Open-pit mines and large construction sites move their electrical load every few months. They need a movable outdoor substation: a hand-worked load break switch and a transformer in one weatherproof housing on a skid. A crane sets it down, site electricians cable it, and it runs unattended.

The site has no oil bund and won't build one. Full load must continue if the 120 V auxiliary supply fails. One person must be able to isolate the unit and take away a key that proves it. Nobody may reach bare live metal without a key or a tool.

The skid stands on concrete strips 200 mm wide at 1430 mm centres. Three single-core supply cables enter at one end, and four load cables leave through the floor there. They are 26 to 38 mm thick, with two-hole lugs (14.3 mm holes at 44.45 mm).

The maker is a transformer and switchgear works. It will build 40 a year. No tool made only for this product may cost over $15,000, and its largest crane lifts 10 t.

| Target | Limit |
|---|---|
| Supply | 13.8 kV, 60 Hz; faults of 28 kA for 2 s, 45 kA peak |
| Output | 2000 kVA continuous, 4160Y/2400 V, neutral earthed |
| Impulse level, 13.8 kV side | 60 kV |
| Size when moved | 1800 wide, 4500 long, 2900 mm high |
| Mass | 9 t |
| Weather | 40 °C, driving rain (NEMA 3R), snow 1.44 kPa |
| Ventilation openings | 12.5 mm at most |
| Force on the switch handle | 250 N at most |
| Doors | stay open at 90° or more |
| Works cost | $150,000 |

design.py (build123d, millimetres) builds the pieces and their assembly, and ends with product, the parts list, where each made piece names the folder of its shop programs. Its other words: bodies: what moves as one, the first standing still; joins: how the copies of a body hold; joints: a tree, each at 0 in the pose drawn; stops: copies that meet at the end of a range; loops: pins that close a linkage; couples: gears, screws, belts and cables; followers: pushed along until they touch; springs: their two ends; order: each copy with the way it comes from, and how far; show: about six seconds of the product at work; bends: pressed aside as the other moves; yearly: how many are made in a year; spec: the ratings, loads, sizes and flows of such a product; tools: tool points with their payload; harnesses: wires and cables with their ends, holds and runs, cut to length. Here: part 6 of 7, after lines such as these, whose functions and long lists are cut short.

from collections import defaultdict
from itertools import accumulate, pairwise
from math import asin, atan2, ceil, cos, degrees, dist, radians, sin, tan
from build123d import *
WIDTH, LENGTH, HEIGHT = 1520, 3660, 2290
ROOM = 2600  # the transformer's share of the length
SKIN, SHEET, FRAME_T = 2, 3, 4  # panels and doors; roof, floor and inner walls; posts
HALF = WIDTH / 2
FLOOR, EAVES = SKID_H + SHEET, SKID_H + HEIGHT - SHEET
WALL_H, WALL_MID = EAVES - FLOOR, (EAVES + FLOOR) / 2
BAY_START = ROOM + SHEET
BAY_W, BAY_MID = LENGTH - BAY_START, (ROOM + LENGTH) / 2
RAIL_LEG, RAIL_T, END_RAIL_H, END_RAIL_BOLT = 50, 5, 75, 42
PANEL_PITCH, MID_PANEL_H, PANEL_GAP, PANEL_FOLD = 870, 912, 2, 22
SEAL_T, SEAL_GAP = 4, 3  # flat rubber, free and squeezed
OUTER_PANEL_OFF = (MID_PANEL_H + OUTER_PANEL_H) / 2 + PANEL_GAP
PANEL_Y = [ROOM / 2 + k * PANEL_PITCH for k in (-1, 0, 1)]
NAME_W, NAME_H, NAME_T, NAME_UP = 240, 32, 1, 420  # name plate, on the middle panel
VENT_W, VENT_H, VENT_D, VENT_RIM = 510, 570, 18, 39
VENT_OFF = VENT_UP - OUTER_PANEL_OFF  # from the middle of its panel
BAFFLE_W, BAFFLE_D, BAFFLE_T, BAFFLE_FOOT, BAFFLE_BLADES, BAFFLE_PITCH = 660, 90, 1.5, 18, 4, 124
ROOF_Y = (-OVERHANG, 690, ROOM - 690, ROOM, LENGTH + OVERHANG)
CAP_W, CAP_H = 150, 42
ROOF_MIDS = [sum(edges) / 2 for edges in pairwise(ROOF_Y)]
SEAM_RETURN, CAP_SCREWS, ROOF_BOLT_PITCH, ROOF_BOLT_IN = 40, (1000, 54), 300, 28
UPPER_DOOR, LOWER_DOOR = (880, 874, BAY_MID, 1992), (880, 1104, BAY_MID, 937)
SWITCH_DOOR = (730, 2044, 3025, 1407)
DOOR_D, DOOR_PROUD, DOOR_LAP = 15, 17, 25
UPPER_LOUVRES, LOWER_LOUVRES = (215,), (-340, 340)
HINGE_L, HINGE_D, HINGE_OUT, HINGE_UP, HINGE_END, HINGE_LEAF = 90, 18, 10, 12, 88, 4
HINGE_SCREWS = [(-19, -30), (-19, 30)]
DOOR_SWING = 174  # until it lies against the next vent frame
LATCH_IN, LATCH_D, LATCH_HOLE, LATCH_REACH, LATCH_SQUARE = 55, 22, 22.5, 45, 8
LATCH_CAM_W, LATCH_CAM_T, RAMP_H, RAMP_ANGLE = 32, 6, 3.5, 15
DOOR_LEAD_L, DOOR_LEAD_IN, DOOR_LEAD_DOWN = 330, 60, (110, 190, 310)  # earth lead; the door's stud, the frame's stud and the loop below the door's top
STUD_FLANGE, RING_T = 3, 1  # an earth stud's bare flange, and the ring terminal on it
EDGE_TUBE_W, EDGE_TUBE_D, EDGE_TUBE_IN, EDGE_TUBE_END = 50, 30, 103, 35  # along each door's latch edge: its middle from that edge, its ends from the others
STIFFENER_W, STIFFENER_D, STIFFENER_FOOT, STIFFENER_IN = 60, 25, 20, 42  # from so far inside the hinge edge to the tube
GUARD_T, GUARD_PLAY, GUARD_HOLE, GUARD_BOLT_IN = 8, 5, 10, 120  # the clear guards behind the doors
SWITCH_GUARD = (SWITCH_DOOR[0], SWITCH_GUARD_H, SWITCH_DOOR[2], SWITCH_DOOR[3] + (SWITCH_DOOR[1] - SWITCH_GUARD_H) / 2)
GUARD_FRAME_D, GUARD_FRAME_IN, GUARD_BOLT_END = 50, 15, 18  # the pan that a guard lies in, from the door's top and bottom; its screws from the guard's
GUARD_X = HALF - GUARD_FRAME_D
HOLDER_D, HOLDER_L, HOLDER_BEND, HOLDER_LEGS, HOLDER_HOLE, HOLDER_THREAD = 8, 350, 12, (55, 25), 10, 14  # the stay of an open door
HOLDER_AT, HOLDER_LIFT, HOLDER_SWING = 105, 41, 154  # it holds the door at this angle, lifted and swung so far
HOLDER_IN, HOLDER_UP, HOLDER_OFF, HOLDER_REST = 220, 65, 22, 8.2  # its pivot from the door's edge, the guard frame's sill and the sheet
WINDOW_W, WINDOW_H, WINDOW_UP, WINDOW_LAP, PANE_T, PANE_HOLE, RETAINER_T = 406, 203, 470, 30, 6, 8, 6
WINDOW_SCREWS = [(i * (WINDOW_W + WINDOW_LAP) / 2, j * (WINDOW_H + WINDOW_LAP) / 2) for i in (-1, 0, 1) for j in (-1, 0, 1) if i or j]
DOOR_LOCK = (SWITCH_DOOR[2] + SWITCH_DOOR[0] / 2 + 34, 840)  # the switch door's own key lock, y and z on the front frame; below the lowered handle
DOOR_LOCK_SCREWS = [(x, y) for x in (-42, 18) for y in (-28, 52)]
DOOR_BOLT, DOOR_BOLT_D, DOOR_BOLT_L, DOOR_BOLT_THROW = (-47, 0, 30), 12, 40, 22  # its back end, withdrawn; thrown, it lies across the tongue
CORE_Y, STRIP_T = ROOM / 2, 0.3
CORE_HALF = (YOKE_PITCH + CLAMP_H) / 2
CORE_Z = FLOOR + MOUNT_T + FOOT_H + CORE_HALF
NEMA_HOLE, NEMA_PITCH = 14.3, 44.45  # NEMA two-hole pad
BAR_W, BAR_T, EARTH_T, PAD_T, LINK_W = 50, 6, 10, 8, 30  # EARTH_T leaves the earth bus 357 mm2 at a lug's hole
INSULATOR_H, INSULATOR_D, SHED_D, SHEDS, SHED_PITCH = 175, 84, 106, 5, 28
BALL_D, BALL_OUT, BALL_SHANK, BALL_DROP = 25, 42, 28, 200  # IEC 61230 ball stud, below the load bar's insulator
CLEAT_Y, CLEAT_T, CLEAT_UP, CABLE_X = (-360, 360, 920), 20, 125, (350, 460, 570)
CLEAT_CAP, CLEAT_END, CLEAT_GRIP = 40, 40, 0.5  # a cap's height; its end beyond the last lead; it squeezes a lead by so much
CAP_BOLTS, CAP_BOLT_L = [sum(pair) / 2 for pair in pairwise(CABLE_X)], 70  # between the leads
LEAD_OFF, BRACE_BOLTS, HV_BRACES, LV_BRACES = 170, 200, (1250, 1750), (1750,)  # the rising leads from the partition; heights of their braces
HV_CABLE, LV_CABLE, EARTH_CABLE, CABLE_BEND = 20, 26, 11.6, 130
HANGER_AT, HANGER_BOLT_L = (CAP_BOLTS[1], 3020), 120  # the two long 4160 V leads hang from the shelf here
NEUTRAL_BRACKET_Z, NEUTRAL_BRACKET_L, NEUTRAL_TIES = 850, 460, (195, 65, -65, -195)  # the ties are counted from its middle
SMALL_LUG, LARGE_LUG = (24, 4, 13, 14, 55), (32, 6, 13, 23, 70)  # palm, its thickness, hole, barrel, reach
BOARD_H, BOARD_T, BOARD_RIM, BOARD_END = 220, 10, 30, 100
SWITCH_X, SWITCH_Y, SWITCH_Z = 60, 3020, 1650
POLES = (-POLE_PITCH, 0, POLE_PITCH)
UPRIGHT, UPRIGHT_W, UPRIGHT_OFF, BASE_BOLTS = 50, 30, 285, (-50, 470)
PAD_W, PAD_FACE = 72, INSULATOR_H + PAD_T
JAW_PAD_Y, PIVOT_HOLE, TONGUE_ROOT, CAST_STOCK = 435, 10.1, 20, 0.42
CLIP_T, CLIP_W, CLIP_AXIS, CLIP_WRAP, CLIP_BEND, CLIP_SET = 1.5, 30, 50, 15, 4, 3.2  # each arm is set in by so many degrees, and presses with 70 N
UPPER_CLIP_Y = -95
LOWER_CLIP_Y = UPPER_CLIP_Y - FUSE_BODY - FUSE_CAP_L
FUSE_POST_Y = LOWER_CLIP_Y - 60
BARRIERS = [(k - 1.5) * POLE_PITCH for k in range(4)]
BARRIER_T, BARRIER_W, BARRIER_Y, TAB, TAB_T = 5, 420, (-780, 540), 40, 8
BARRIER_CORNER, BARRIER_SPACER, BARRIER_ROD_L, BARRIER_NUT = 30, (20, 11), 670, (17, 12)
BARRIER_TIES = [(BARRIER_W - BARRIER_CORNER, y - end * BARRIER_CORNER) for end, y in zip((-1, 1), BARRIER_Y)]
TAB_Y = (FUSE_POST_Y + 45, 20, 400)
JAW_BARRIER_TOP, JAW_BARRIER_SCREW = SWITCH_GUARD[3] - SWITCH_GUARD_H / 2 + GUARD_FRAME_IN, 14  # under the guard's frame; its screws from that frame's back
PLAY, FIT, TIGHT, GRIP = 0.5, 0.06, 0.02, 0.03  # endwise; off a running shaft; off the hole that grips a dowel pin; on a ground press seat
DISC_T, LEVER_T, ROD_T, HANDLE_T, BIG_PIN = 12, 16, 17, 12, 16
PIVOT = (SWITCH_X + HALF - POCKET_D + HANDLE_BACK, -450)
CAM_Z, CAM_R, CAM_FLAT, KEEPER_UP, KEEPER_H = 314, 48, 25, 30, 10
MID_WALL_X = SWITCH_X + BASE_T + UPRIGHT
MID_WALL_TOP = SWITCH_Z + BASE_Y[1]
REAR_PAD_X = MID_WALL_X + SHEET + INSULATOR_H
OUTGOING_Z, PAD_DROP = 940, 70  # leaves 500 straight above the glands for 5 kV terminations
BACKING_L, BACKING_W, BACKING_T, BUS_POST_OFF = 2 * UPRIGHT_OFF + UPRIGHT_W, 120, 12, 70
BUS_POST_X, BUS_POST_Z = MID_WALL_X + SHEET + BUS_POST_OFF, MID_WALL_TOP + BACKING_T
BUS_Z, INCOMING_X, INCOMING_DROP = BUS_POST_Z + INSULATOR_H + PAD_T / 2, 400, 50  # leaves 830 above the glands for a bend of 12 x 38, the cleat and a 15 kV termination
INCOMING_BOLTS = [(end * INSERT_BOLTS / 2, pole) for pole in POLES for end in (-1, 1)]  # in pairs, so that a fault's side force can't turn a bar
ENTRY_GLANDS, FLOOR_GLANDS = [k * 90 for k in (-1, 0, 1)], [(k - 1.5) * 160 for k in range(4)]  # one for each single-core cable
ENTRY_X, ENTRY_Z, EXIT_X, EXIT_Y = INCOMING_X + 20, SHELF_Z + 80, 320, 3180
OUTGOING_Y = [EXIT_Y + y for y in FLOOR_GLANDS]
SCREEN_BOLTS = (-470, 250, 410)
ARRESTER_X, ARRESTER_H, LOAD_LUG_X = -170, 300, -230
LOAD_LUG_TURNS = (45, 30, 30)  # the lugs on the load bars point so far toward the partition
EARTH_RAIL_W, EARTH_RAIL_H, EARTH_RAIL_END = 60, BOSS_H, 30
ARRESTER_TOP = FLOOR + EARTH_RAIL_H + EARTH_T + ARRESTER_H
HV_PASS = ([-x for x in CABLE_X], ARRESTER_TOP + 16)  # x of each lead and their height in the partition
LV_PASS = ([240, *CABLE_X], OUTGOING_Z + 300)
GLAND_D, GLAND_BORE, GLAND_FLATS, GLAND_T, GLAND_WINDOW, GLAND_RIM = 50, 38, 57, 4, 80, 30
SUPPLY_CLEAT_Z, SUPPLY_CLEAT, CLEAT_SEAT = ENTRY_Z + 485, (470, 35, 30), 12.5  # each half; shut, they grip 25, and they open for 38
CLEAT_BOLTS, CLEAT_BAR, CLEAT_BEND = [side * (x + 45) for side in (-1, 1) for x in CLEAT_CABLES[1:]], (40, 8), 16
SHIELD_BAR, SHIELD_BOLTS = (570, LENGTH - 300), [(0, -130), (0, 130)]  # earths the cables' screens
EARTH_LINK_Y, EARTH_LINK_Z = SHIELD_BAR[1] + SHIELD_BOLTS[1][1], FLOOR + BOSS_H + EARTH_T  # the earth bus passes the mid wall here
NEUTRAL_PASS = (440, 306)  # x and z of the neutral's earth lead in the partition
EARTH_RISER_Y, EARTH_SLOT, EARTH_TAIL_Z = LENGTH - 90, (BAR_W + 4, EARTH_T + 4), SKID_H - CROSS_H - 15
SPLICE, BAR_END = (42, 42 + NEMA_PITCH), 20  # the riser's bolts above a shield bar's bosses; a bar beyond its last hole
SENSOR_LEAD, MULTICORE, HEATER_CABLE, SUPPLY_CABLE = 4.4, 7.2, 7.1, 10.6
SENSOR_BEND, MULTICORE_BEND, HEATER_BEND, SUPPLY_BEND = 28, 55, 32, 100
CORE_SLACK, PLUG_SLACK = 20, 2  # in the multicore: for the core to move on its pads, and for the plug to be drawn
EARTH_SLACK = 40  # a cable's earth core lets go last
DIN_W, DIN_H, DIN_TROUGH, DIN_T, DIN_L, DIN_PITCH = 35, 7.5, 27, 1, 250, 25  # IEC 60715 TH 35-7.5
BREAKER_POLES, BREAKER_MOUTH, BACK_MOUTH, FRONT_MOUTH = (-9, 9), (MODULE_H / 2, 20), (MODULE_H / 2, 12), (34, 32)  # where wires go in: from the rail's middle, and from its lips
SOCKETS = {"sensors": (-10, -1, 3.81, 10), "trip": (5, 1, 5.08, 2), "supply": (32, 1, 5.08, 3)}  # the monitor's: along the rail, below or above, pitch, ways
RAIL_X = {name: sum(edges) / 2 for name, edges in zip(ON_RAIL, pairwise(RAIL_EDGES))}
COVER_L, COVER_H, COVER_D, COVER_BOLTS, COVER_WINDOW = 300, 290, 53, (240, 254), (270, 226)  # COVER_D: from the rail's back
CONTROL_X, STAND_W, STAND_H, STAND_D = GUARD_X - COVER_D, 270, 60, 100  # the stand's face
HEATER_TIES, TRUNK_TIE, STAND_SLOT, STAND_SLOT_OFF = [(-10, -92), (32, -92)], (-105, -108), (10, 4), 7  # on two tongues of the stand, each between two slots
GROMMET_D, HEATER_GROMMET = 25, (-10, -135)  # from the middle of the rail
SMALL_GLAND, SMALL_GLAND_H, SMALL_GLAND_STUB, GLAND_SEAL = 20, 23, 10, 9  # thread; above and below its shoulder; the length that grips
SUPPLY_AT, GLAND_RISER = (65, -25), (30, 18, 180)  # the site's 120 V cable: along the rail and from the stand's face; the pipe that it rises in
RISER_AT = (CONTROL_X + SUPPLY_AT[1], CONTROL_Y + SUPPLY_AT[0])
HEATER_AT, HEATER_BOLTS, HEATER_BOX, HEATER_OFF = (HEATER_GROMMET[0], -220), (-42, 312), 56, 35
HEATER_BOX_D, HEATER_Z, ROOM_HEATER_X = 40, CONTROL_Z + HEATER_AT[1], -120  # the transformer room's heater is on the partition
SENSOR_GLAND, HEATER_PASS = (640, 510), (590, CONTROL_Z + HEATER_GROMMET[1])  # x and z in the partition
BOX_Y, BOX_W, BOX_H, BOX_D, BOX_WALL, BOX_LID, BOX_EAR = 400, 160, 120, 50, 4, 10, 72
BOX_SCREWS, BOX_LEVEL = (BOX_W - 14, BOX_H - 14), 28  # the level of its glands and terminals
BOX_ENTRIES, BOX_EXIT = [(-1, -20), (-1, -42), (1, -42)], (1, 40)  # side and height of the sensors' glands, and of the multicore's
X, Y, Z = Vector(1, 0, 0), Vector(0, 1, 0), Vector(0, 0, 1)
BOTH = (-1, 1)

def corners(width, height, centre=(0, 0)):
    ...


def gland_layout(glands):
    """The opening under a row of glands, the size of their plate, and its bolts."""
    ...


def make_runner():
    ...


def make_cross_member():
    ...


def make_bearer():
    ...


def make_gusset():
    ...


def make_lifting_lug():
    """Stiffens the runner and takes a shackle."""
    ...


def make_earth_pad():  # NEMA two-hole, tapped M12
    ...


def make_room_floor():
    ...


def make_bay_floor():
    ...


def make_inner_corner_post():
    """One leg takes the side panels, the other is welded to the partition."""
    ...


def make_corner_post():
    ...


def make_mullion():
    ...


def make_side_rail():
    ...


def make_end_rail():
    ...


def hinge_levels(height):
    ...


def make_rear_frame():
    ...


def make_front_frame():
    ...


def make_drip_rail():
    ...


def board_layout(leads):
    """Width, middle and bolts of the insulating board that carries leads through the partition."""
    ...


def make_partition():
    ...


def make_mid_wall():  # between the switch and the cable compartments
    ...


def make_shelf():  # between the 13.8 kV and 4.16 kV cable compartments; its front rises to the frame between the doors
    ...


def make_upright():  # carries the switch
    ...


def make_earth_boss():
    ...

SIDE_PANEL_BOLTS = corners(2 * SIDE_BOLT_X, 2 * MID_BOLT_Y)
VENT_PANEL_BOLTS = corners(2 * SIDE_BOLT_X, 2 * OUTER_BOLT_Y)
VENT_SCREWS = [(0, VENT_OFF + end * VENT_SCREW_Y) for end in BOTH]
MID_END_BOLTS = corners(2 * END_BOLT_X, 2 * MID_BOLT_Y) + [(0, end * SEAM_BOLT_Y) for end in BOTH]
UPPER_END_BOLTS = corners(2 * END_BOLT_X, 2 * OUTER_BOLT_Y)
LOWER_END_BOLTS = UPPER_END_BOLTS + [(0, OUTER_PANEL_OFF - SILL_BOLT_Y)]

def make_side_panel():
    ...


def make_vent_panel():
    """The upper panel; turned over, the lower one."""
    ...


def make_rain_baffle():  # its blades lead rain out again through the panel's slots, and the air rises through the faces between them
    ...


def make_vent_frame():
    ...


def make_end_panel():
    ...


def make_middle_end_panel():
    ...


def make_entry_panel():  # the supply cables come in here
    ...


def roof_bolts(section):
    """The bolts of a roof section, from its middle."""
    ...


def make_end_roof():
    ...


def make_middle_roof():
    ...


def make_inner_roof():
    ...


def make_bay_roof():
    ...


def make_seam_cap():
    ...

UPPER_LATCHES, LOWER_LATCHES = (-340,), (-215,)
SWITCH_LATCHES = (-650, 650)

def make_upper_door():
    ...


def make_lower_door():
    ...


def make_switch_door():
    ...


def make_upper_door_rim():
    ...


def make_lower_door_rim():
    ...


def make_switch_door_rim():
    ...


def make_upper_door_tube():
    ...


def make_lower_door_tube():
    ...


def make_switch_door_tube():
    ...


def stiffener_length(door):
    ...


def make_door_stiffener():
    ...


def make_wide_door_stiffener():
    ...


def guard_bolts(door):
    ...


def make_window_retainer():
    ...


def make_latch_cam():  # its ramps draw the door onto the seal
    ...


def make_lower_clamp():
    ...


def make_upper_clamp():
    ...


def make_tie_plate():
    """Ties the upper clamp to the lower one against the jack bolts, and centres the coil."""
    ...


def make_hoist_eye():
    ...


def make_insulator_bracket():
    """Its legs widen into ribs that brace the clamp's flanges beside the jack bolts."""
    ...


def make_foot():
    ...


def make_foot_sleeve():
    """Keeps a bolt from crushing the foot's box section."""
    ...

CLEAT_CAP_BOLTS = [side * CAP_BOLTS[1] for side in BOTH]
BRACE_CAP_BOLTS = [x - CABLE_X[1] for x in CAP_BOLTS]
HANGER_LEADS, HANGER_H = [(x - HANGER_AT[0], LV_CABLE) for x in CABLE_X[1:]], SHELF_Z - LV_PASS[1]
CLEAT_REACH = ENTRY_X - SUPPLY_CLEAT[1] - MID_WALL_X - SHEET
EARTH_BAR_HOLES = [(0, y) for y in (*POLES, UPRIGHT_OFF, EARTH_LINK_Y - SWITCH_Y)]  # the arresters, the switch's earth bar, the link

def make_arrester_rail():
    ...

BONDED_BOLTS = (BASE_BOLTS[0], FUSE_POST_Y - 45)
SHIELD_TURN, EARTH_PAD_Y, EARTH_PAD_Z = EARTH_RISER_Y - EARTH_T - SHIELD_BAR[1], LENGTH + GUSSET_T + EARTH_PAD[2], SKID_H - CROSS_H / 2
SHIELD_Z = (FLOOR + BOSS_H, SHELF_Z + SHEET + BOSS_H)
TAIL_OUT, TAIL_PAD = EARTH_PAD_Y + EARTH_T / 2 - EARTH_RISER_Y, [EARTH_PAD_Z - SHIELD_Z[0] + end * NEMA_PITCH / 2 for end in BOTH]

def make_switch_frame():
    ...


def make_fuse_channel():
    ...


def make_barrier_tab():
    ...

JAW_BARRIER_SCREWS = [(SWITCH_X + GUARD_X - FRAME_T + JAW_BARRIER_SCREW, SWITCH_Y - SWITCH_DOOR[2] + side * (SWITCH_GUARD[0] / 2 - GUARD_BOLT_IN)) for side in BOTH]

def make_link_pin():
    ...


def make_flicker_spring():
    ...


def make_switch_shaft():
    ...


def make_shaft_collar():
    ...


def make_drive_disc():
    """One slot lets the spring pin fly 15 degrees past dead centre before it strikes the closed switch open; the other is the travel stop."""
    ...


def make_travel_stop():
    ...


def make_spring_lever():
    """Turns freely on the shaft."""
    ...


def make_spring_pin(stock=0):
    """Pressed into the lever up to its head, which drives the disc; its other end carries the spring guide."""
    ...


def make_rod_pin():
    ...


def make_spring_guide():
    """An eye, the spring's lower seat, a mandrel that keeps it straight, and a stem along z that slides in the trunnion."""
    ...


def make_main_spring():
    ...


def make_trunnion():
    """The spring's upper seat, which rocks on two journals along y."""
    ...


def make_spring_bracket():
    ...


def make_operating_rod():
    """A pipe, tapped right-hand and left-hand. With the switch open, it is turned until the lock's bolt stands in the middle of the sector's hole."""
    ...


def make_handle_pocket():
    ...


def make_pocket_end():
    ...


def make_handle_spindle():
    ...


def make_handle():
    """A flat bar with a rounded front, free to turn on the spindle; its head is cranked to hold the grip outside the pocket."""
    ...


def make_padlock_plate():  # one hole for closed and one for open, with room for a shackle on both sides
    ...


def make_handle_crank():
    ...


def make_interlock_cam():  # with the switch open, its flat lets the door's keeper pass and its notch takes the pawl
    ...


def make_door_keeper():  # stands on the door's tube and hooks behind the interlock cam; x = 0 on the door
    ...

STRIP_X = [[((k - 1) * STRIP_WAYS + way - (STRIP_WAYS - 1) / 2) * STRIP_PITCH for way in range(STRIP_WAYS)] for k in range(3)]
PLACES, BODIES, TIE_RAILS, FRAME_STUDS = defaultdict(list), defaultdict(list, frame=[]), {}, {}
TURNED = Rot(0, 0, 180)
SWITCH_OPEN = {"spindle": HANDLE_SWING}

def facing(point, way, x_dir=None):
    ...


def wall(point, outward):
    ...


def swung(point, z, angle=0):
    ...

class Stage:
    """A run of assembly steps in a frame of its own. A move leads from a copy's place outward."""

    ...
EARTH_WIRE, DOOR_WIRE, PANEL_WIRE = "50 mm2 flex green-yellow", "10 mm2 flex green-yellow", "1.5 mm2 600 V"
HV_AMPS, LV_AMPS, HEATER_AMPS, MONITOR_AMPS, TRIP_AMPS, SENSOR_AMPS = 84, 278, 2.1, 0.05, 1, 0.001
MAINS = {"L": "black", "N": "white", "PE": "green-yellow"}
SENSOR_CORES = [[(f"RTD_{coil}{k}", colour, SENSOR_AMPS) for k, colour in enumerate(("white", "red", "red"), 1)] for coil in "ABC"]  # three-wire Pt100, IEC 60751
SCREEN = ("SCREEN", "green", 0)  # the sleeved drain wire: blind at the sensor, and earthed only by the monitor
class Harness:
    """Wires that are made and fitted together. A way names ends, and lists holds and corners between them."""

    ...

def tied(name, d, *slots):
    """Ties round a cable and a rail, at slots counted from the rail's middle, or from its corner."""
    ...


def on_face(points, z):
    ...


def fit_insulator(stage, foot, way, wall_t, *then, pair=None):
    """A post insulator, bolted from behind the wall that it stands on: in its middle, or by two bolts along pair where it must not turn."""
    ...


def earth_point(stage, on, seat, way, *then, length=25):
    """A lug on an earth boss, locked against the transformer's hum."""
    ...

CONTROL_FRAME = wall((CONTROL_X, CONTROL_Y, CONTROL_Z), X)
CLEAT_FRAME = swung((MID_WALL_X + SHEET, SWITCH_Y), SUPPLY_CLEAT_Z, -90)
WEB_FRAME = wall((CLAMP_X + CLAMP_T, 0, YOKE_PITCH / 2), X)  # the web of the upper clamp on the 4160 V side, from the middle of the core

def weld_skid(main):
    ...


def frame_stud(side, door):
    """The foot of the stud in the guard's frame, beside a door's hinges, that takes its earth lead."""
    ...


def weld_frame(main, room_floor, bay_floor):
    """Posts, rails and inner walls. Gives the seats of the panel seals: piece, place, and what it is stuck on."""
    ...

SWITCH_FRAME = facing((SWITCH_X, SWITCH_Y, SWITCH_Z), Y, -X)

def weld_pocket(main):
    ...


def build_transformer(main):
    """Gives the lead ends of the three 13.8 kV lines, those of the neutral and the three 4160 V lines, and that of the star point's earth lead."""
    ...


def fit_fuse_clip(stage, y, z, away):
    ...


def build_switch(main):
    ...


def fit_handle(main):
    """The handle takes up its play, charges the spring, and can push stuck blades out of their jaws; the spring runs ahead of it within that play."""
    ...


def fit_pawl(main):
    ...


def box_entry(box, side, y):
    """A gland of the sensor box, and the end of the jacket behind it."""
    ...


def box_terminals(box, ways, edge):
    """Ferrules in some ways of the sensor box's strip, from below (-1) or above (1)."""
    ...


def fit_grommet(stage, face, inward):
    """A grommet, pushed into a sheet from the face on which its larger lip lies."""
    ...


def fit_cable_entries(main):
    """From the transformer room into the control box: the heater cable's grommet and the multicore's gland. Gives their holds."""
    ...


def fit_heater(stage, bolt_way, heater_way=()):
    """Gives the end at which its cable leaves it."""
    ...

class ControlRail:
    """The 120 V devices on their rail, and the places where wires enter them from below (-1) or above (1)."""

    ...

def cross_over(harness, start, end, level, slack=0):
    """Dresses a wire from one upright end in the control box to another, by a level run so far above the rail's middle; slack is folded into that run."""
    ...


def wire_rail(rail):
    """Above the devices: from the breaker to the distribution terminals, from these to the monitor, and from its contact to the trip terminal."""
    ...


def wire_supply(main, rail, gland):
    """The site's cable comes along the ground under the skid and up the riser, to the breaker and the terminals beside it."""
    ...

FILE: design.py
def wire_heater(rail, name, heater, way, tie, mouth, level):
    """A heater's cable ends on a tongue of the stand, and its cores go on to the distribution terminals."""
    panel, (x, y), z = rail.panel, tie, HEATER_CABLE / 2
    cores = [(net, colour, HEATER_AMPS * (net != "PE")) for net, colour in MAINS.items()]
    cable = Harness(name, panel.last(), heater=heater, jacket=panel.hold((x, y + 8, z), Y, by="strip"), **{net: rail.clamp(net, -1, mouth) for net in MAINS})
    cable.lay(HEATER_BEND, "heater", *way, panel.point((x, HEATER_GROMMET[1], z)), panel.hold((x, y, z), Y, tie="Control stand-1"), "jacket")
    cable.cable("3x1.5 brown silicone cable", HEATER_CABLE, "heater", "jacket", cores)
    for pin, (net, colour, amps) in enumerate(cores, 1):
        cross_over(cable, "jacket", net, level, EARTH_SLACK * (net == "PE"))
        cable.wires.append([net, f"jacket.{pin}", f"{net}.1", f"1.5 mm2 silicone {colour}", amps])


def wire_trunk(main, rail, gland):
    """The sensors' multicore: from their box along the clamp, slack across to the partition, down it between the power leads, and to the monitor."""
    box, panel, d = main.at(Pos(0, CORE_Y, CORE_Z) * WEB_FRAME * Pos(BOX_Y, 0)), rail.panel, MULTICORE
    (entry, jacket), groups = box_entry(box, *BOX_EXIT), dict(zip("ABC", (*SENSOR_CORES[:2], [*SENSOR_CORES[2], SCREEN])))
    ways = {coil: xs[:len(cores)] for (coil, cores), xs in zip(groups.items(), STRIP_X)}
    cable = Harness("Sensor multicore", main.last(), monitor=rail.plug("sensors") | {"fitted_in_place": True}, jacket=jacket,
                    **{coil: box_terminals(box, xs, 1) for coil, xs in ways.items()})
    clamp, drop, level = tied("clamp", d, 9, 11, 13, 15), tied("drop", d, *range(30, -1, -3)), tied("level", d, 0, 3, 5, 7)
    top, (down, wall_y, _) = clamp[-1]["at"][2], drop[0]["at"]
    (across, low), wide, (tie_x, tie_y) = SENSOR_GLAND, ROOM - SMALL_GLAND_H - MULTICORE_BEND, TRUNK_TIE
    cable.lay(MULTICORE_BEND, "jacket", entry, box.point((BOX_W / 2 + 50, BOX_EXIT[1], BOX_LEVEL)), Vector(clamp[0]["at"]) - Y * 30, *clamp,
              CORE_SLACK, Vector(clamp[-1]["at"]) + Y * 60, (down, wall_y, top), *drop, (down, wall_y, low), *level,
              Vector(level[-1]["at"]) + X * 18, (across - 72, wide, low), (across, wide, low), gland,
              (across, ROOM + 45, low), panel.point((tie_x - 45, tie_y, d / 2)), panel.hold((tie_x, tie_y, d / 2), X, tie="Control stand-1"),
              PLUG_SLACK, panel.point((RAIL_X["monitor"] + SOCKETS["sensors"][0], tie_y, DIN_H + BACK_MOUTH[1])), "monitor")
    start = "jacket"
    for coil in "CBA":
        middle = sum(ways[coil]) / len(ways[coil])
        breakout = [box.hold((middle + 12, BOX_EXIT[1], BOX_LEVEL), -X)] if coil != "A" else []
        cable.dress(start, *breakout, box.point((middle, BOX_EXIT[1], BOX_LEVEL)), coil)
        start = breakout and breakout[0]
    cores = [(coil, way, *core) for coil, group in groups.items() for way, core in enumerate(group, 1)]
    cable.cable("9x0.5 screened grey PTFE cable", d, "jacket", "monitor", [core[2:] for core in cores])
    cable.wires += [[net, f"{coil}.{way}", f"jacket.{pin}", f"0.5 mm2 PTFE {colour}", amps] for pin, (coil, way, net, colour, amps) in enumerate(cores, 1)]
    box.put("Sensor box lid", facing((0, 0, BOX_D + BOX_LID), -Z, X), Z * 100, X * -200, Z * 600)


def fit_controls(main, room_heater):
    """The 120 V rail in its box, the heater behind the mid wall in the switch compartment, and all that is wired to the rail."""
    panel, beyond = main.at(CONTROL_FRAME), MID_WALL_X - CONTROL_X
    supply_gland = main.put("Control gland", (*RISER_AT, FLOOR + GLAND_RISER[2]), Z * 25, X * 300)
    main.put("Riser grommet", (*RISER_AT, FLOOR - SHEET), Z * -60, press="Gland riser-1")
    heater_grommet, sensor_gland = fit_cable_entries(main)
    fit_grommet(panel, (*HEATER_GROMMET, -STAND_D), -Z)
    fit_grommet(panel, (*HEATER_GROMMET, beyond), Z)
    bay_heater = fit_heater(panel.at(facing((*HEATER_AT, beyond), -Z, X)), (Z * 100, Y * -300, X * 1000))
    rail, (x, z) = ControlRail(panel), HEATER_PASS
    wire_rail(rail)
    along_partition = [(*room_heater["at"][:2], z), *tied("heater", HEATER_CABLE, 5, 2, 0, -2, -5), (x, ROOM - SMALL_GLAND_H - HEATER_BEND, z), heater_grommet, (x, ROOM + 50, z)]
    wire_heater(rail, "Room heater cable", room_heater, along_partition, HEATER_TIES[0], BACK_MOUTH, -62)
    through_conduit = [panel.point((*HEATER_GROMMET, z)) for z in (beyond - HEATER_OFF, 15 - STAND_D)]
    wire_heater(rail, "Switch heater cable", bay_heater, through_conduit, HEATER_TIES[1], FRONT_MOUTH, -72)
    wire_supply(main, rail, supply_gland)
    wire_trunk(main, rail, sensor_gland)
    panel.put("Control cover", (0, 0, COVER_D), Z * 100)
    panel.fasten("Washer bolt M6x12", Z, on_face(corners(*COVER_BOLTS), COVER_D + SKIN))


def fit_glands(stage, piece, glands, bolt, *then):
    bench, holes = stage.aside(piece.lower()), [(x, 0) for x in glands]
    bench.put(piece)
    bench.put_all("Cable gland", on_face(holes, GLAND_T), Z * 30)
    bench.fasten("Gland nut", -Z, on_face(holes, 0))
    stage.add(bench, Z * 30, *then)
    stage.fasten(bolt, Z, on_face(gland_layout(glands)[2], GLAND_T), *then)


THROUGH_DOOR = Z * 300, X * 600


def fit_earth_bus(main, star):
    """Copper bar from the skid's pad to the cables' screens in both compartments, the arresters, the fuse channel and the switch. The star point is led to it."""
    x, (near, far) = SHIELD_BAR[0], (Vector(seat) for seat in on_face(SHIELD_BOLTS, EARTH_T))
    lower, upper = (main.at(Pos(*SHIELD_BAR, z)) for z in SHIELD_Z)
    splice = [(x, EARTH_RISER_Y - 1.5 * EARTH_T, z + up) for z in SHIELD_Z for up in SPLICE]
    main.put("Earth tail", (x, EARTH_RISER_Y, SHIELD_Z[0]), Z * -150)
    main.connect(30, Y, [(x, EARTH_PAD_Y + EARTH_T, SHIELD_Z[0] + z) for z in TAIL_PAD])
    main.put("Earth riser", wall((x, EARTH_RISER_Y - EARTH_T / 2, (splice[0][2] + splice[-1][2]) / 2), Y), Z * 2300)
    for bosses in (lower, upper):
        bosses.put("Shield bar", Location(), Y * -100, *THROUGH_DOOR)
    for bolts, bars, length in ((splice[:2], 3, 55), (splice[2:], 2, 45)):
        main.fasten(f"Contact bolt M12x{length}", -Y, bolts, Y * -100, *THROUGH_DOOR)
        main.fasten("Contact nut M12", Y, [Vector(bolt) + Y * bars * EARTH_T for bolt in bolts], Z * 150, Y * 100)
    upper.fasten("Contact bolt M12x30", Z, [near, far], *THROUGH_DOOR)
    bus = earth_point(lower, "Shield bar-1", near, -X, *THROUGH_DOOR, length=35) | {"fitted_in_place": True}  # crimped on behind the grommet
    lead, (lane, level) = Harness("Star point earth lead", main.last(), star=star, bus=bus), NEUTRAL_PASS
    on_floors = [tie for floor in ("room floor", "bay floor") for tie in tied(floor, EARTH_CABLE, -4, -1, 2, 5)]
    lead.lay(6 * EARTH_CABLE, "star", (lane, star["at"][1], level), *on_floors, (lane, *bus["at"][1:]), "bus")
    lead.wires.append(["X0>PE", "star.1", "bus.1", EARTH_WIRE])

    rail = main.at(Pos(ARRESTER_X, SWITCH_Y, FLOOR + EARTH_RAIL_H))
    rail.put("Earth bar", Location(), Z * 150, Y * 1000)
    main.put("Earth link", ((x + ARRESTER_X) / 2, EARTH_LINK_Y, EARTH_LINK_Z), X * -550, Z * 200, Y * -400, X * -850)
    main.put("Switch earth bar", (0, SWITCH_Y + UPRIGHT_OFF, 0), X * -10, Y * 5, X * -370, Z * 2300)
    main.at(SWITCH_FRAME).fasten("Contact bolt M10x30", X, [(EARTH_T, y, UPRIGHT_OFF) for y in BONDED_BOLTS])
    lower.fasten("Contact bolt M12x40", Z, [far + Z * EARTH_T], *THROUGH_DOOR)
    rail.fasten("Contact bolt M12x40", Z, on_face(EARTH_BAR_HOLES[3:], 2 * EARTH_T), Z * 150, Y * 500)
    rail.put_all("Surge arrester", on_face(EARTH_BAR_HOLES[:3], EARTH_T), Z * 40)

def connect_bay(main, star):
    """Earth bus, arresters, fuses, bars and barriers. Gives the lead ends of the load bars and of the outgoing pads."""
    fit_glands(main.at(swung((EXIT_X, EXIT_Y), FLOOR, 90)), "Floor gland plate", FLOOR_GLANDS, "Bolt M6x12", Z * 100, X * 900)
    fit_earth_bus(main, star)
    bay = main.at(SWITCH_FRAME)
    load_bars = bay.put_all("Load bar", [(INSULATOR_H, FUSE_POST_Y, pole) for pole in POLES], X * 150)
    bay.connect(25, X, [(PAD_FACE, FUSE_POST_Y, pole) for pole in POLES])
    for piece, x, out in (("Earthing ball", PAD_FACE, X), ("Contact nut M12", INSULATOR_H, -X)):
        bay.put_all(piece, [facing((x, FUSE_POST_Y - BALL_DROP, pole), out) for pole in POLES], out * (BALL_SHANK + 2), Z * 60, X * 400)
    top = ARRESTER_TOP + PAD_T
    main.connect(25, Z, [(ARRESTER_X, SWITCH_Y + pole, top) for pole in POLES])
    load_ends = [main.lug("Small lug", bar, (LOAD_LUG_X, SWITCH_Y + pole, top), Z, -X.rotate(Axis.Z, turn)) for bar, pole, turn in zip(load_bars, POLES, LOAD_LUG_TURNS)]
    main.connect(35, Z, [(LOAD_LUG_X, SWITCH_Y + pole, top + SMALL_LUG[1]) for pole in POLES], PAD_T + SMALL_LUG[1])
    for k, pole in enumerate(POLES):
        clip = fit_fuse_clip(bay, LOWER_CLIP_Y, pole, Y)
        bay.put("Fuse", facing((PAD_FACE + CLIP_AXIS, (UPPER_CLIP_Y + LOWER_CLIP_Y) / 2, pole), Y), X * 100, snap=[f"Fuse clip-{k + 1}", clip])

    main.put_all("Incoming bar", [(0, SWITCH_Y + pole, BUS_Z) for pole in POLES], Z * 700)
    main.fasten("Bolt M10x25", Z, [(BUS_POST_X + x, SWITCH_Y + y, BUS_Z + PAD_T / 2) for x, y in INCOMING_BOLTS])
    pads = main.put_all("Outgoing pad", [wall((REAR_PAD_X, y, OUTGOING_Z), X) for y in OUTGOING_Y], X * 30)
    main.connect(25, X, [(REAR_PAD_X + PAD_T, y, OUTGOING_Z) for y in OUTGOING_Y])
    bay.connect(40, X, [(PAD_FACE + PAD_T, JAW_PAD_Y + y, pole) for pole in POLES for y in (0, NEMA_PITCH)], 2 * PAD_T, Z * -60, Y * 600)
    pad_ends = [main.lug("Large lug", pad, (REAR_PAD_X + PAD_T, y, OUTGOING_Z + PAD_DROP), X, Z) for pad, y in zip(pads, OUTGOING_Y)]
    main.connect(35, X, [(REAR_PAD_X + PAD_T + LARGE_LUG[1], y, OUTGOING_Z + PAD_DROP) for y in OUTGOING_Y], PAD_T + LARGE_LUG[1], Z * 200, X * 600)
    bay.put_all("Phase barrier", [(0, 0, z) for z in BARRIERS], X * 100, Y * 1700)
    bay.fasten("Bolt M8x16", -Z, [(TAB / 2, y, z - BARRIER_T / 2) for y in TAB_Y for z in BARRIERS], X * 500)
    bay.put_all("Barrier spacer", [(*tie, z + BARRIER_T / 2) for tie in BARRIER_TIES for z in BARRIERS[:-1]], X * 60)
    bay.put_all("Barrier rod", on_face(BARRIER_TIES, BARRIER_ROD_L / 2), Z * (BARRIER_ROD_L + 10))
    for side in BOTH:
        bay.fasten("Barrier nut", Z * side, on_face(BARRIER_TIES, side * (BARRIERS[-1] + BARRIER_T / 2)), X * 100)
    under = bay.at(facing((0, JAW_BARRIER_TOP - BARRIER_T - SWITCH_Z, 0), Y, X))
    under.put("Jaw barrier", Location(), X * 700)
    under.fasten("Flange screw M8x16", -Z, on_face(JAW_BARRIER_SCREWS, 0), X * 100)
    return load_ends, pad_ends


def fit_lead_boards(main, half):
    """The lower (-1) or the upper (1) halves of the two boards; they come in from the sides."""
    boards = []
    for side, piece, (leads, z) in zip(BOTH, ("HV lead board", "LV lead board"), (HV_PASS, LV_PASS)):
        _, x, bolts = board_layout(leads)
        seat = main.at(wall((x, ROOM, z), -Y) * Rot(0, 0, 90 - 90 * half))
        boards.append(seat.put(piece, Location(), Y * 40, Z * 100, X * side * half * 700))
        seat.fasten("Bolt M6x16", Z, on_face(bolts[1::2], BOARD_T))
    return boards


def dress_inner_walls(main):
    """Insulators, boards and braces. Gives the end of the room heater's cable."""
    for pole in POLES:
        fit_insulator(main, (BUS_POST_X, SWITCH_Y + pole, BUS_POST_Z), Z, BACKING_T, X * 700, pair=X)
    cleat = main.at(CLEAT_FRAME * Pos(0, CLEAT_REACH + SUPPLY_CLEAT[1]))
    for half in (TURNED, Location()):
        cleat.put("Supply cleat", half, Y * 450)
    cleat.fasten("Cleat bolt M8x100", Y, [(x, SUPPLY_CLEAT[1], 0) for x in CLEAT_BOLTS])
    for y in OUTGOING_Y:
        fit_insulator(main, (MID_WALL_X + SHEET, y, OUTGOING_Z), X, SHEET)
    screen = main.at(wall((MID_WALL_X + SHEET, BAY_MID, MID_WALL_TOP - 20), X))
    screen.put("Bus barrier", Location(), Y * 450)
    screen.fasten("Bolt M6x12", Z, [(x, 0, BARRIER_T) for x in SCREEN_BOLTS])
    fit_lead_boards(main, -1)
    from_above = Z * 200, Y * -WALL_H
    heater = fit_heater(main.at(facing((ROOM_HEATER_X, ROOM, HEATER_Z), -Y, -X)), from_above, from_above)
    for piece, x, levels in (("HV lead brace", -CABLE_X[1], HV_BRACES), ("LV lead brace", CABLE_X[1], LV_BRACES)):
        main.put_all(piece, [Pos(x, ROOM, z) * TURNED for z in levels], Y * -30)
        main.fasten("Bolt M10x35", Y, [(x + side * BRACE_BOLTS / 2, BAY_START, z) for z in levels for side in BOTH])
    fit_grommet(main, (NEUTRAL_PASS[0], ROOM, NEUTRAL_PASS[1]), Y)
    return heater


def fit_cap(stage, piece, bolts, *then):
    """Shuts a cleat on its leads."""
    cap = stage.put(piece, Location(), Y * 40, *then)
    stage.fasten(f"Insulating bolt M10x{CAP_BOLT_L}", Y, [(x, CLEAT_CAP, 0) for x in bolts], *then)
    return cap


def run_leads(main, hv_ends, lv_ends, load_ends, pad_ends):
    """Each lead comes with both its lugs, and is laid into its board in the partition, its braces and the cleats over the core; then these are shut."""
    laid, riser, top = main.last(), ROOM - LEAD_OFF, CORE_Z + CORE_HALF + CLEAT_UP
    hv_board, lv_board = fit_lead_boards(main, 1)
    hv_braces, lv_braces = ({z: fit_cap(main.at(Pos(side * CABLE_X[1], riser, z) * TURNED), piece, BRACE_CAP_BOLTS, X * -side * 600) for z in levels}
                            for side, piece, levels in zip(BOTH, ("HV brace cap", "LV brace cap"), (HV_BRACES, LV_BRACES)))
    cleats = {CORE_Y + y: fit_cap(main.at(wall((0, CORE_Y + y, top), -Y)), "Cable cleat cap", CLEAT_CAP_BOLTS) for y in CLEAT_Y[::-1]}
    under_shelf = main.at(wall((*HANGER_AT, LV_PASS[1]), -Y))
    under_shelf.put("Lead hanger", Location(), Z * -100)
    hanger = under_shelf.put("Lead hanger cap", TURNED, Y * -100, X * 500)
    under_shelf.fasten(f"Insulating bolt M10x{HANGER_BOLT_L}", Y, [(0, HANGER_H + SHEET, 0)], Y * 300, X * 500)

    def gripped(cap, at, along):
        return main.hold(at, along, by=cap, after=cap)

    def through(board, x, z):
        return [gripped(board, (x, ROOM - BOARD_T / 2, z), -Y), (x, riser, z)]

    def to_coil(x, braces, coil):
        passed = [y for y in cleats if y > coil["at"][1]]
        return [*(gripped(cap, (x, riser, up), Z) for up, cap in braces.items()), (x, riser, top),
                *(gripped(cleats[y], (x, y, top), -Y) for y in passed), (x, passed[-1] - 2 * CLEAT_T, top), (*coil["at"][:2], top)]

    def lead(net, kind, d, colour, amps, bay, coil, *way):
        harness = Harness(f"Lead {net}", laid, bay=bay, coil=coil)
        harness.lay(CABLE_BEND, "bay", *way, "coil")
        harness.cable(f"{kind} {colour} silicone cable", d, "bay", "coil", [(net, colour, amps)])

    for phase, x, load, pad, coil in zip((3, 2, 1), CABLE_X, load_ends, pad_ends[1:], (0, 2, 1)):
        in_lane = Vector(load["at"]) + Vector(load["out"]) * ((-x - load["at"][0]) / load["out"][0])
        lead(f"H{phase}", "1x50 15 kV", HV_CABLE, "red", HV_AMPS, load, hv_ends[coil], in_lane, *through(hv_board, -x, HV_PASS[1]), *to_coil(-x, hv_braces, hv_ends[coil]))
        y, z = HANGER_AT[1], LV_PASS[1]
        in_lane = [(x, y + 3 * CLEAT_T, z), gripped(hanger, (x, y, z), -Y)] if x in CABLE_X[1:] else [(x, OUTGOING_Y[0], z)]
        lead(f"X{phase}", "1x150 5 kV", LV_CABLE, "black", LV_AMPS, pad, lv_ends[coil + 1], (*pad["at"][:2], z), *in_lane,
             *through(lv_board, x, z), *to_coil(x, lv_braces, lv_ends[coil + 1]))
    x, (bar_x, _, low) = LV_PASS[0][0], lv_ends[0]["at"]
    ties = [main.hold((x, riser, NEUTRAL_BRACKET_Z + up), -Z, tie="Neutral bracket-1") for up in NEUTRAL_TIES]
    lead("X0", "1x150 5 kV", LV_CABLE, "grey", LV_AMPS, pad_ends[0], lv_ends[0], (*pad_ends[0]["at"][:2], z), (x, ROOM + 80, z),
         *through(lv_board, x, z), *ties, (x, riser, low), (bar_x, riser - (bar_x - x), low))


def fit_guard(main, piece, side, door):
    seat = main.at(wall((side * GUARD_X, *door[2:]), X * side))
    seat.put(piece, Location(), Z * 100)
    seat.fasten("Flange screw M8x16", Z, on_face(guard_bolts(door), GUARD_T), Z * 60)


def bond_door(main, door, side, size, stud, foot):
    """A flexible lead is nutted on the stud of the guard's frame, and on that of the door as this is offered up. It hangs in a loop beside the hinges."""
    (_, height, _, z), seat = size, frame_stud(side, size)
    lead = Harness(f"{door.name.capitalize()} earth lead", main.last(), door=door.end(stud, "ring M6", foot - Z * STUD_FLANGE, -Y, -Z),
                   frame=main.end(FRAME_STUDS[size], "ring M6", seat + Y * STUD_FLANGE, -Z, Y))
    x, y, _ = (Vector(lead.ends["door"]["at"]) + Vector(lead.ends["frame"]["at"])) / 2
    lead.runs.append(["door", DOOR_LEAD_L, [x, y, z + height / 2 - DOOR_LEAD_DOWN[2]], "frame"])
    lead.wires.append(["PE", "door.1", "frame.1", DOOR_WIRE])
    for stage, at, out in ((door, foot, -Z), (main, seat, Y)):
        stage.fasten("Lock nut M6", out, [at + out * (STUD_FLANGE + RING_T)], out * 120)


def hang_door(main, name, side, size, latches, stiffener, levels, louvres=()):
    width, height, y, z = size
    piece, place = name.capitalize(), wall((side * (HALF + DOOR_PROUD - SKIN), y, z), X * side)
    door, hung, hand = main.aside(name, place, body=name), main.at(place), 90 - 90 * side
    leaf = door.put(piece)
    ribs = door.put_all(stiffener, [(side * (STIFFENER_IN + (stiffener_length(size) - width) / 2), up, 0) for up in levels], Z * -30, weld=leaf)  # spot welded
    edge = door.put(piece + " tube", (side * (width / 2 - EDGE_TUBE_IN), 0, -EDGE_TUBE_D / 2), Z * -30, weld=[leaf, *ribs])  # stitch welded
    for up in louvres:
        door.put("Insect screen", (0, up, 0), Z * -30, weld=leaf)  # spot welded
    foot = Vector(side * (DOOR_LEAD_IN - width / 2), height / 2 - DOOR_LEAD_DOWN[0])
    stud = door.put("Earth stud", facing(foot, -Z), Z * -30, weld=leaf)
    hinges = [swung((-side * (width / 2 + HINGE_OUT), up), HINGE_UP + SKIN - DOOR_PROUD, hand) for up in hinge_levels(height)]
    for hinge in hinges:
        door.put("Hinge knuckle", hinge, X * -side * 30, weld=leaf)
        door.at(body="frame").along_with("Hinge leaf", hinge)
    first = {}
    if size == SWITCH_DOOR:
        keeper = door.at(Pos(y - SWITCH_Y - CAM_Z - HANDLE_T / 2, SWITCH_Z + PIVOT[1] + KEEPER_UP + KEEPER_H / 2 - z))
        keeper.put("Door keeper", facing((0, 0, 0), Y, -Z), Z * -30, weld=edge)
        for layer, depth in (("Window gasket", 0), ("Window pane", SEAL_GAP), ("Window retainer", SEAL_GAP + PANE_T)):
            door.put(layer, (0, WINDOW_UP, -depth), Z * -30)
        door.fasten("Bolt M6x20", Z, [(dx, WINDOW_UP + dy, SKIN) for dx, dy in WINDOW_SCREWS])
        door.put("Door lock tongue", (y - DOOR_LOCK[0], DOOR_LOCK[1] - z, SKIN), Z * 30, weld=leaf)
        lock = main.at(wall((-HALF, *DOOR_LOCK), -X))
        lock.put("Door lock", Location(), Z * 30)
        lock.at(body="door bolt").along_with("Door lock bolt", facing(DOOR_BOLT, X))
        lock.fasten("Screw M6x10", Z, on_face(DOOR_LOCK_SCREWS, HINGE_LEAF))
        lock.joint("door bolt", "frame", DOOR_BOLT, X, "slide", range=[0, DOOR_BOLT_THROW])
        first = SWITCH_OPEN
    level = (JAW_BARRIER_TOP - z if first else GUARD_FRAME_IN - height / 2) + FRAME_T + HOLDER_UP
    door.put("Door stay bracket", (side * (HOLDER_IN + (HOLDER_L - width) / 2), level, 0), Z * -40, weld=leaf)  # spot welded
    stay = door.at(facing((side * (HOLDER_IN - width / 2), level, -HOLDER_OFF), Y, X * side), body=f"{name} stay")
    stay.put("Door stay", Location(), Z * 60, Y * side * 40)
    stay.put("Lock nut M8", facing((0, 0, -SHEET - HOLDER_LIFT), -Z), Z * -14, Y * side * 40)
    door.put(piece + " seal", Location(), Z * -30, glue=leaf)
    knobs = {f"{name} latch {k + 1}": swung((side * (width / 2 - LATCH_IN), up), SKIN, hand) for k, up in enumerate(latches)}
    for body, where in knobs.items():
        latch = door.at(where)
        latch.put("Latch housing", Location(), Z * 40)
        latch.at(body=body).along_with("Latch wing")
        latch.fasten("Latch nut", -Z, [(0, 0, -SKIN)])
        cam = latch.at(Pos(0, 0, -DOOR_PROUD - FRAME_T), body=body)
        cam.put("Latch cam", Location(), Z * -30)
        cam.fasten("Washer bolt M6x12", -Z, [(0, 0, -LATCH_CAM_T)])
    bond_door(main, door, side, size, stud, foot)
    hung.add(door, X * -side * (LATCH_REACH + DOOR_LAP - LATCH_IN + PLAY), Z * 160)
    for hinge in hinges:
        hung.at(hinge).fasten("Screw M6x10", Z, on_face(HINGE_SCREWS, HINGE_LEAF - HINGE_UP))
    hung.joint(name, "frame", hinges[0].position, Y * -side, range=[0, DOOR_SWING], after=first | dict.fromkeys(knobs, 90))
    opened = first | dict.fromkeys(knobs, 90) | {name: HOLDER_AT}
    # In its wide hole the stay also tilts down to the rail
    stay.joint(stay.body, name, (0, 0, -SHEET / 2), Z, "turn-slide", range={"slide": [0, HOLDER_LIFT], "turn": sorted((0, side * HOLDER_SWING))}, after=opened, holds_by="hand")
    for body, where in knobs.items():
        hung.at(where).joint(body, name, (0, 0, -DOOR_PROUD - FRAME_T), Z, range=[0, 90])


def fit_roof(main):
    """Each section's earth stud passes its rail; the nuts go on from inside, before the middle panels."""
    for k, piece in enumerate(("End roof", "Middle roof", "Inner roof", "Bay roof")):
        section, bolts = main.at(Pos(0, ROOF_MIDS[k], EAVES)), roof_bolts(k)
        bench, stud = section.aside(piece.lower()), (Vector(bolts[0]) + bolts[1]) / 2
        sheet = bench.put(piece)
        if piece in ("Middle roof", "Bay roof"):
            bench.put("Roof stiffener", Location(), Z * -150, weld=sheet)  # spot welded
        bench.put("Roof earth stud", stud, Z * -150, weld=sheet)
        section.add(bench, Z * 150)
        section.fasten("Sealing screw M8x16", Z, on_face(bolts, SHEET))
        section.fasten("Serrated flange nut M10", -Z, [stud - Z * RAIL_T], Z * -20, X * 90, Z * -760, Y * 700 if piece == "Bay roof" else X * -300)
    for y in ROOF_Y[1:-1]:
        cap = main.at(Pos(0, y, EAVES + CAP_H))
        cap.put("Seam cap", Location(), Z * 60)
        cap.fasten("Sealing screw M6x12", Z, on_face(corners(*CAP_SCREWS), SHEET))  # their rims bear on bare seats, and earth the cap


def close_housing(main, seats):
    for piece, where, post in seats:
        main.at(where).put(piece, Location(), Z * 20, glue=post)
    levels = [Rot(0, 0, turn) * Pos(0, OUTER_PANEL_OFF) for turn in (180, 0)]
    bays = {(side, y): main.at(wall((side * (HALF + SEAL_GAP), y, WALL_MID), X * side)) for side in BOTH for y in PANEL_Y}
    near, far = (main.at(wall((0, y, WALL_MID), out)) for y, out in ((-SEAL_GAP, -Y), (LENGTH + SEAL_GAP, Y)))
    for (_, y), bay in bays.items():
        for level, upright, pad in zip(levels, (TURNED, Location()), ("Inlet filter" if y in PANEL_Y[:2] else "Vent screen", "Vent screen")):
            vent = bay.aside(f"vent panel {len(PLACES['Vent panel']) + 1}", level)
            vent.put("Rain baffle", Pos(0, VENT_OFF) * upright, Z * -30, weld=vent.put("Vent panel"))  # spot welded
            vent.put(pad, (0, VENT_OFF, SKIN), Z * 20)
            vent.put("Vent frame", Pos(0, VENT_OFF, VENT_D) * upright, Z * 30)
            vent.fasten("Tapping screw 4.8x25", Z, on_face(VENT_SCREWS, VENT_D + SKIN))
            bay.add(vent, Z * (BAFFLE_D + 20))
            bay.at(level).fasten("Panel bolt M8x16", Z, on_face(VENT_PANEL_BOLTS, SKIN))
    for end in (near, far):
        for up, piece, bolts in zip(BOTH, ("End panel", "Upper end panel"), (LOWER_END_BOLTS, UPPER_END_BOLTS)):
            outer = end.at(Pos(0, up * OUTER_PANEL_OFF))
            outer.put(piece, Location(), Z * 30)
            outer.fasten("Panel bolt M8x16", Z, on_face(bolts, SKIN))
    fit_roof(main)
    for place, bay in bays.items():
        bench = bay.aside(f"side panel {len(PLACES['Side panel']) + 1}")
        panel = bench.put("Side panel")
        if place == (1, CORE_Y):
            bench.put("Name plate", (0, NAME_UP, SKIN), Z * 20, glue=panel)
        for end in BOTH:
            bench.put("Seam seal", facing((0, end * MID_PANEL_H / 2, 0), Y * end, X * -end), Y * end * 20, glue=panel)
        bay.add(bench, Z * 40)
        bay.fasten("Panel bolt M8x16", Z, on_face(SIDE_PANEL_BOLTS, SKIN))
    near.put("Middle end panel", Location(), Z * 30)
    bench = far.aside("entry panel")
    panel, entry = bench.put("Entry panel"), bench.at(Pos(-ENTRY_X, ENTRY_Z - WALL_MID, SKIN))
    entry.put("Gland gasket", Location(), Z * 20, glue=panel)
    fit_glands(entry.at(Pos(0, 0, SEAL_GAP)), "Gland plate", ENTRY_GLANDS, "Bolt M6x16")
    entry.fasten("Nut M6", -Z, on_face(gland_layout(ENTRY_GLANDS)[2], -SKIN))
    far.add(bench, Z * 30)
    for end in (near, far):
        end.fasten("Panel bolt M8x16", Z, on_face(MID_END_BOLTS, SKIN))


def build_substation():
    main = Stage()
    seats = weld_frame(main, *weld_skid(main))
    weld_pocket(main)
    room_heater = dress_inner_walls(main)
    *transformer_ends, star = build_transformer(main)
    fit_controls(main, room_heater)
    build_switch(main)
    fit_handle(main)
    fit_pawl(main)
    run_leads(main, *transformer_ends, *connect_bay(main, star))
    fit_guard(main, "Upper guard", 1, UPPER_DOOR)
    fit_guard(main, "Lower guard", 1, LOWER_DOOR)
    fit_guard(main, "Switch guard", -1, SWITCH_GUARD)
    hang_door(main, "upper door", 1, UPPER_DOOR, UPPER_LATCHES, "Wide door stiffener", [-100], UPPER_LOUVRES)
    hang_door(main, "lower door", 1, LOWER_DOOR, LOWER_LATCHES, "Wide door stiffener", [0], LOWER_LOUVRES)
    hang_door(main, "switch door", -1, SWITCH_DOOR, SWITCH_LATCHES, "Door stiffener", [-450, 150])
    close_housing(main, seats)
    return main.steps


ORDER = build_substation()


def copies(piece, shape):
    return [place * shape for place in PLACES[piece]]


if __name__ == "__main__":
    assembly = Compound(children=[
        *copies("Runner", make_runner()),  # Runner
        *copies("Cross member", make_cross_member()),  # Cross member
        *copies("Bearer", make_bearer()),  # Bearer
        *copies("Gusset", make_gusset()),  # Gusset
        *copies("Lifting lug", make_lifting_lug()),  # Lifting lug
        *copies("Room floor", make_room_floor()),  # Room floor
        *copies("Bay floor", make_bay_floor()),  # Bay floor
        *copies("Foot", make_foot()),  # Foot
        *copies("Foot sleeve", make_foot_sleeve()),  # Foot sleeve
        *copies("Lower clamp", make_lower_clamp()),  # Lower clamp
        *copies("Upper clamp", make_upper_clamp()),  # Upper clamp
        *copies("Tie plate", make_tie_plate()),  # Tie plate
        *copies("Hoist eye", make_hoist_eye()),  # Hoist eye
        *copies("Insulator bracket", make_insulator_bracket()),  # Insulator bracket
        *copies("Corner post", make_corner_post()),  # Corner post
        *copies("Inner corner post", make_inner_corner_post()),  # Inner corner post
        *copies("Mullion", make_mullion()),  # Mullion
        *copies("Side rail", make_side_rail()),  # Side rail
        *copies("End rail", make_end_rail()),  # End rail
        *copies("Front frame", make_front_frame()),  # Front frame
        *copies("Rear frame", make_rear_frame()),  # Rear frame
        *copies("Partition", make_partition()),  # Partition
        *copies("Mid wall", make_mid_wall()),  # Mid wall
        *copies("Shelf", make_shelf()),  # Shelf
        *copies("Upright", make_upright()),  # Upright
        *copies("Arrester rail", make_arrester_rail()),  # Arrester rail
        *copies("Handle pocket", make_handle_pocket()),  # Handle pocket
        *copies("Pocket end", make_pocket_end()),  # Pocket end
        *copies("Padlock plate", make_padlock_plate()),  # Padlock plate
        *copies("Door keeper", make_door_keeper()),  # Door keeper
        *copies("Window retainer", make_window_retainer()),  # Window retainer
        *copies("Switch frame", make_switch_frame()),  # Switch frame
        *copies("Fuse channel", make_fuse_channel()),  # Fuse channel
        *copies("Spring bracket", make_spring_bracket()),  # Spring bracket
        *copies("Barrier tab", make_barrier_tab()),  # Barrier tab
        *copies("Travel stop", make_travel_stop()),  # Travel stop
        *copies("Side panel", make_side_panel()),  # Side panel
        *copies("Vent panel", make_vent_panel()),  # Vent panel
        *copies("Rain baffle", make_rain_baffle()),  # Rain baffle
        *copies("Vent frame", make_vent_frame()),  # Vent frame
        *copies("End panel", make_end_panel()),  # End panel
        *copies("Middle end panel", make_middle_end_panel()),  # Middle end panel
        *copies("Entry panel", make_entry_panel()),  # Entry panel
        *copies("Drip rail", make_drip_rail()),  # Drip rail
        *copies("Upper door rim", make_upper_door_rim()),  # Upper door rim
        *copies("Lower door rim", make_lower_door_rim()),  # Lower door rim
        *copies("Switch door rim", make_switch_door_rim()),  # Switch door rim
        *copies("End roof", make_end_roof()),  # End roof
        *copies("Middle roof", make_middle_roof()),  # Middle roof
        *copies("Inner roof", make_inner_roof()),  # Inner roof
        *copies("Bay roof", make_bay_roof()),  # Bay roof
        *copies("Seam cap", make_seam_cap()),  # Seam cap
        *copies("Upper door", make_upper_door()),  # Upper door
        *copies("Lower door", make_lower_door()),  # Lower door
        *copies("Switch door", make_switch_door()),  # Switch door
        *copies("Door stiffener", make_door_stiffener()),  # Door stiffener
        *copies("Wide door stiffener", make_wide_door_stiffener()),  # Wide door stiffener
        *copies("Upper door tube", make_upper_door_tube()),  # Upper door tube
        *copies("Lower door tube", make_lower_door_tube()),  # Lower door tube
        *copies("Switch door tube", make_switch_door_tube()),  # Switch door tube
        *copies("Switch shaft", make_switch_shaft()),  # Switch shaft
        *copies("Drive disc", make_drive_disc()),  # Drive disc
        *copies("Shaft collar", make_shaft_collar()),  # Shaft collar
        *copies("Spring lever", make_spring_lever()),  # Spring lever
        *copies("Trunnion", make_trunnion()),  # Trunnion
        *copies("Operating rod", make_operating_rod()),  # Operating rod
        *copies("Handle crank", make_handle_crank()),  # Handle crank
        *copies("Interlock cam", make_interlock_cam()),  # Interlock cam
        *copies("Latch cam", make_latch_cam()),  # Latch cam
        *copies("Spring pin", make_spring_pin()),  # Spring pin
        *copies("Rod pin", make_rod_pin()),  # Rod pin
        *copies("Spring guide", make_spring_guide()),  # Spring guide
        *copies("Earth pad", make_earth_pad()),  # Earth pad
        *copies("Earth boss", make_earth_boss()),  # Earth boss
        *copies("Handle spindle", make_handle_spindle()),  # Handle spindle
        *copies("Link pin", make_link_pin()),  # Link pin
        *copies("Handle", make_handle()),  # Handle
        *copies("Main spring", make_main_spring()),  # Main spring
        *copies("Flicker spring", make_flicker_spring()),  # Flicker spring
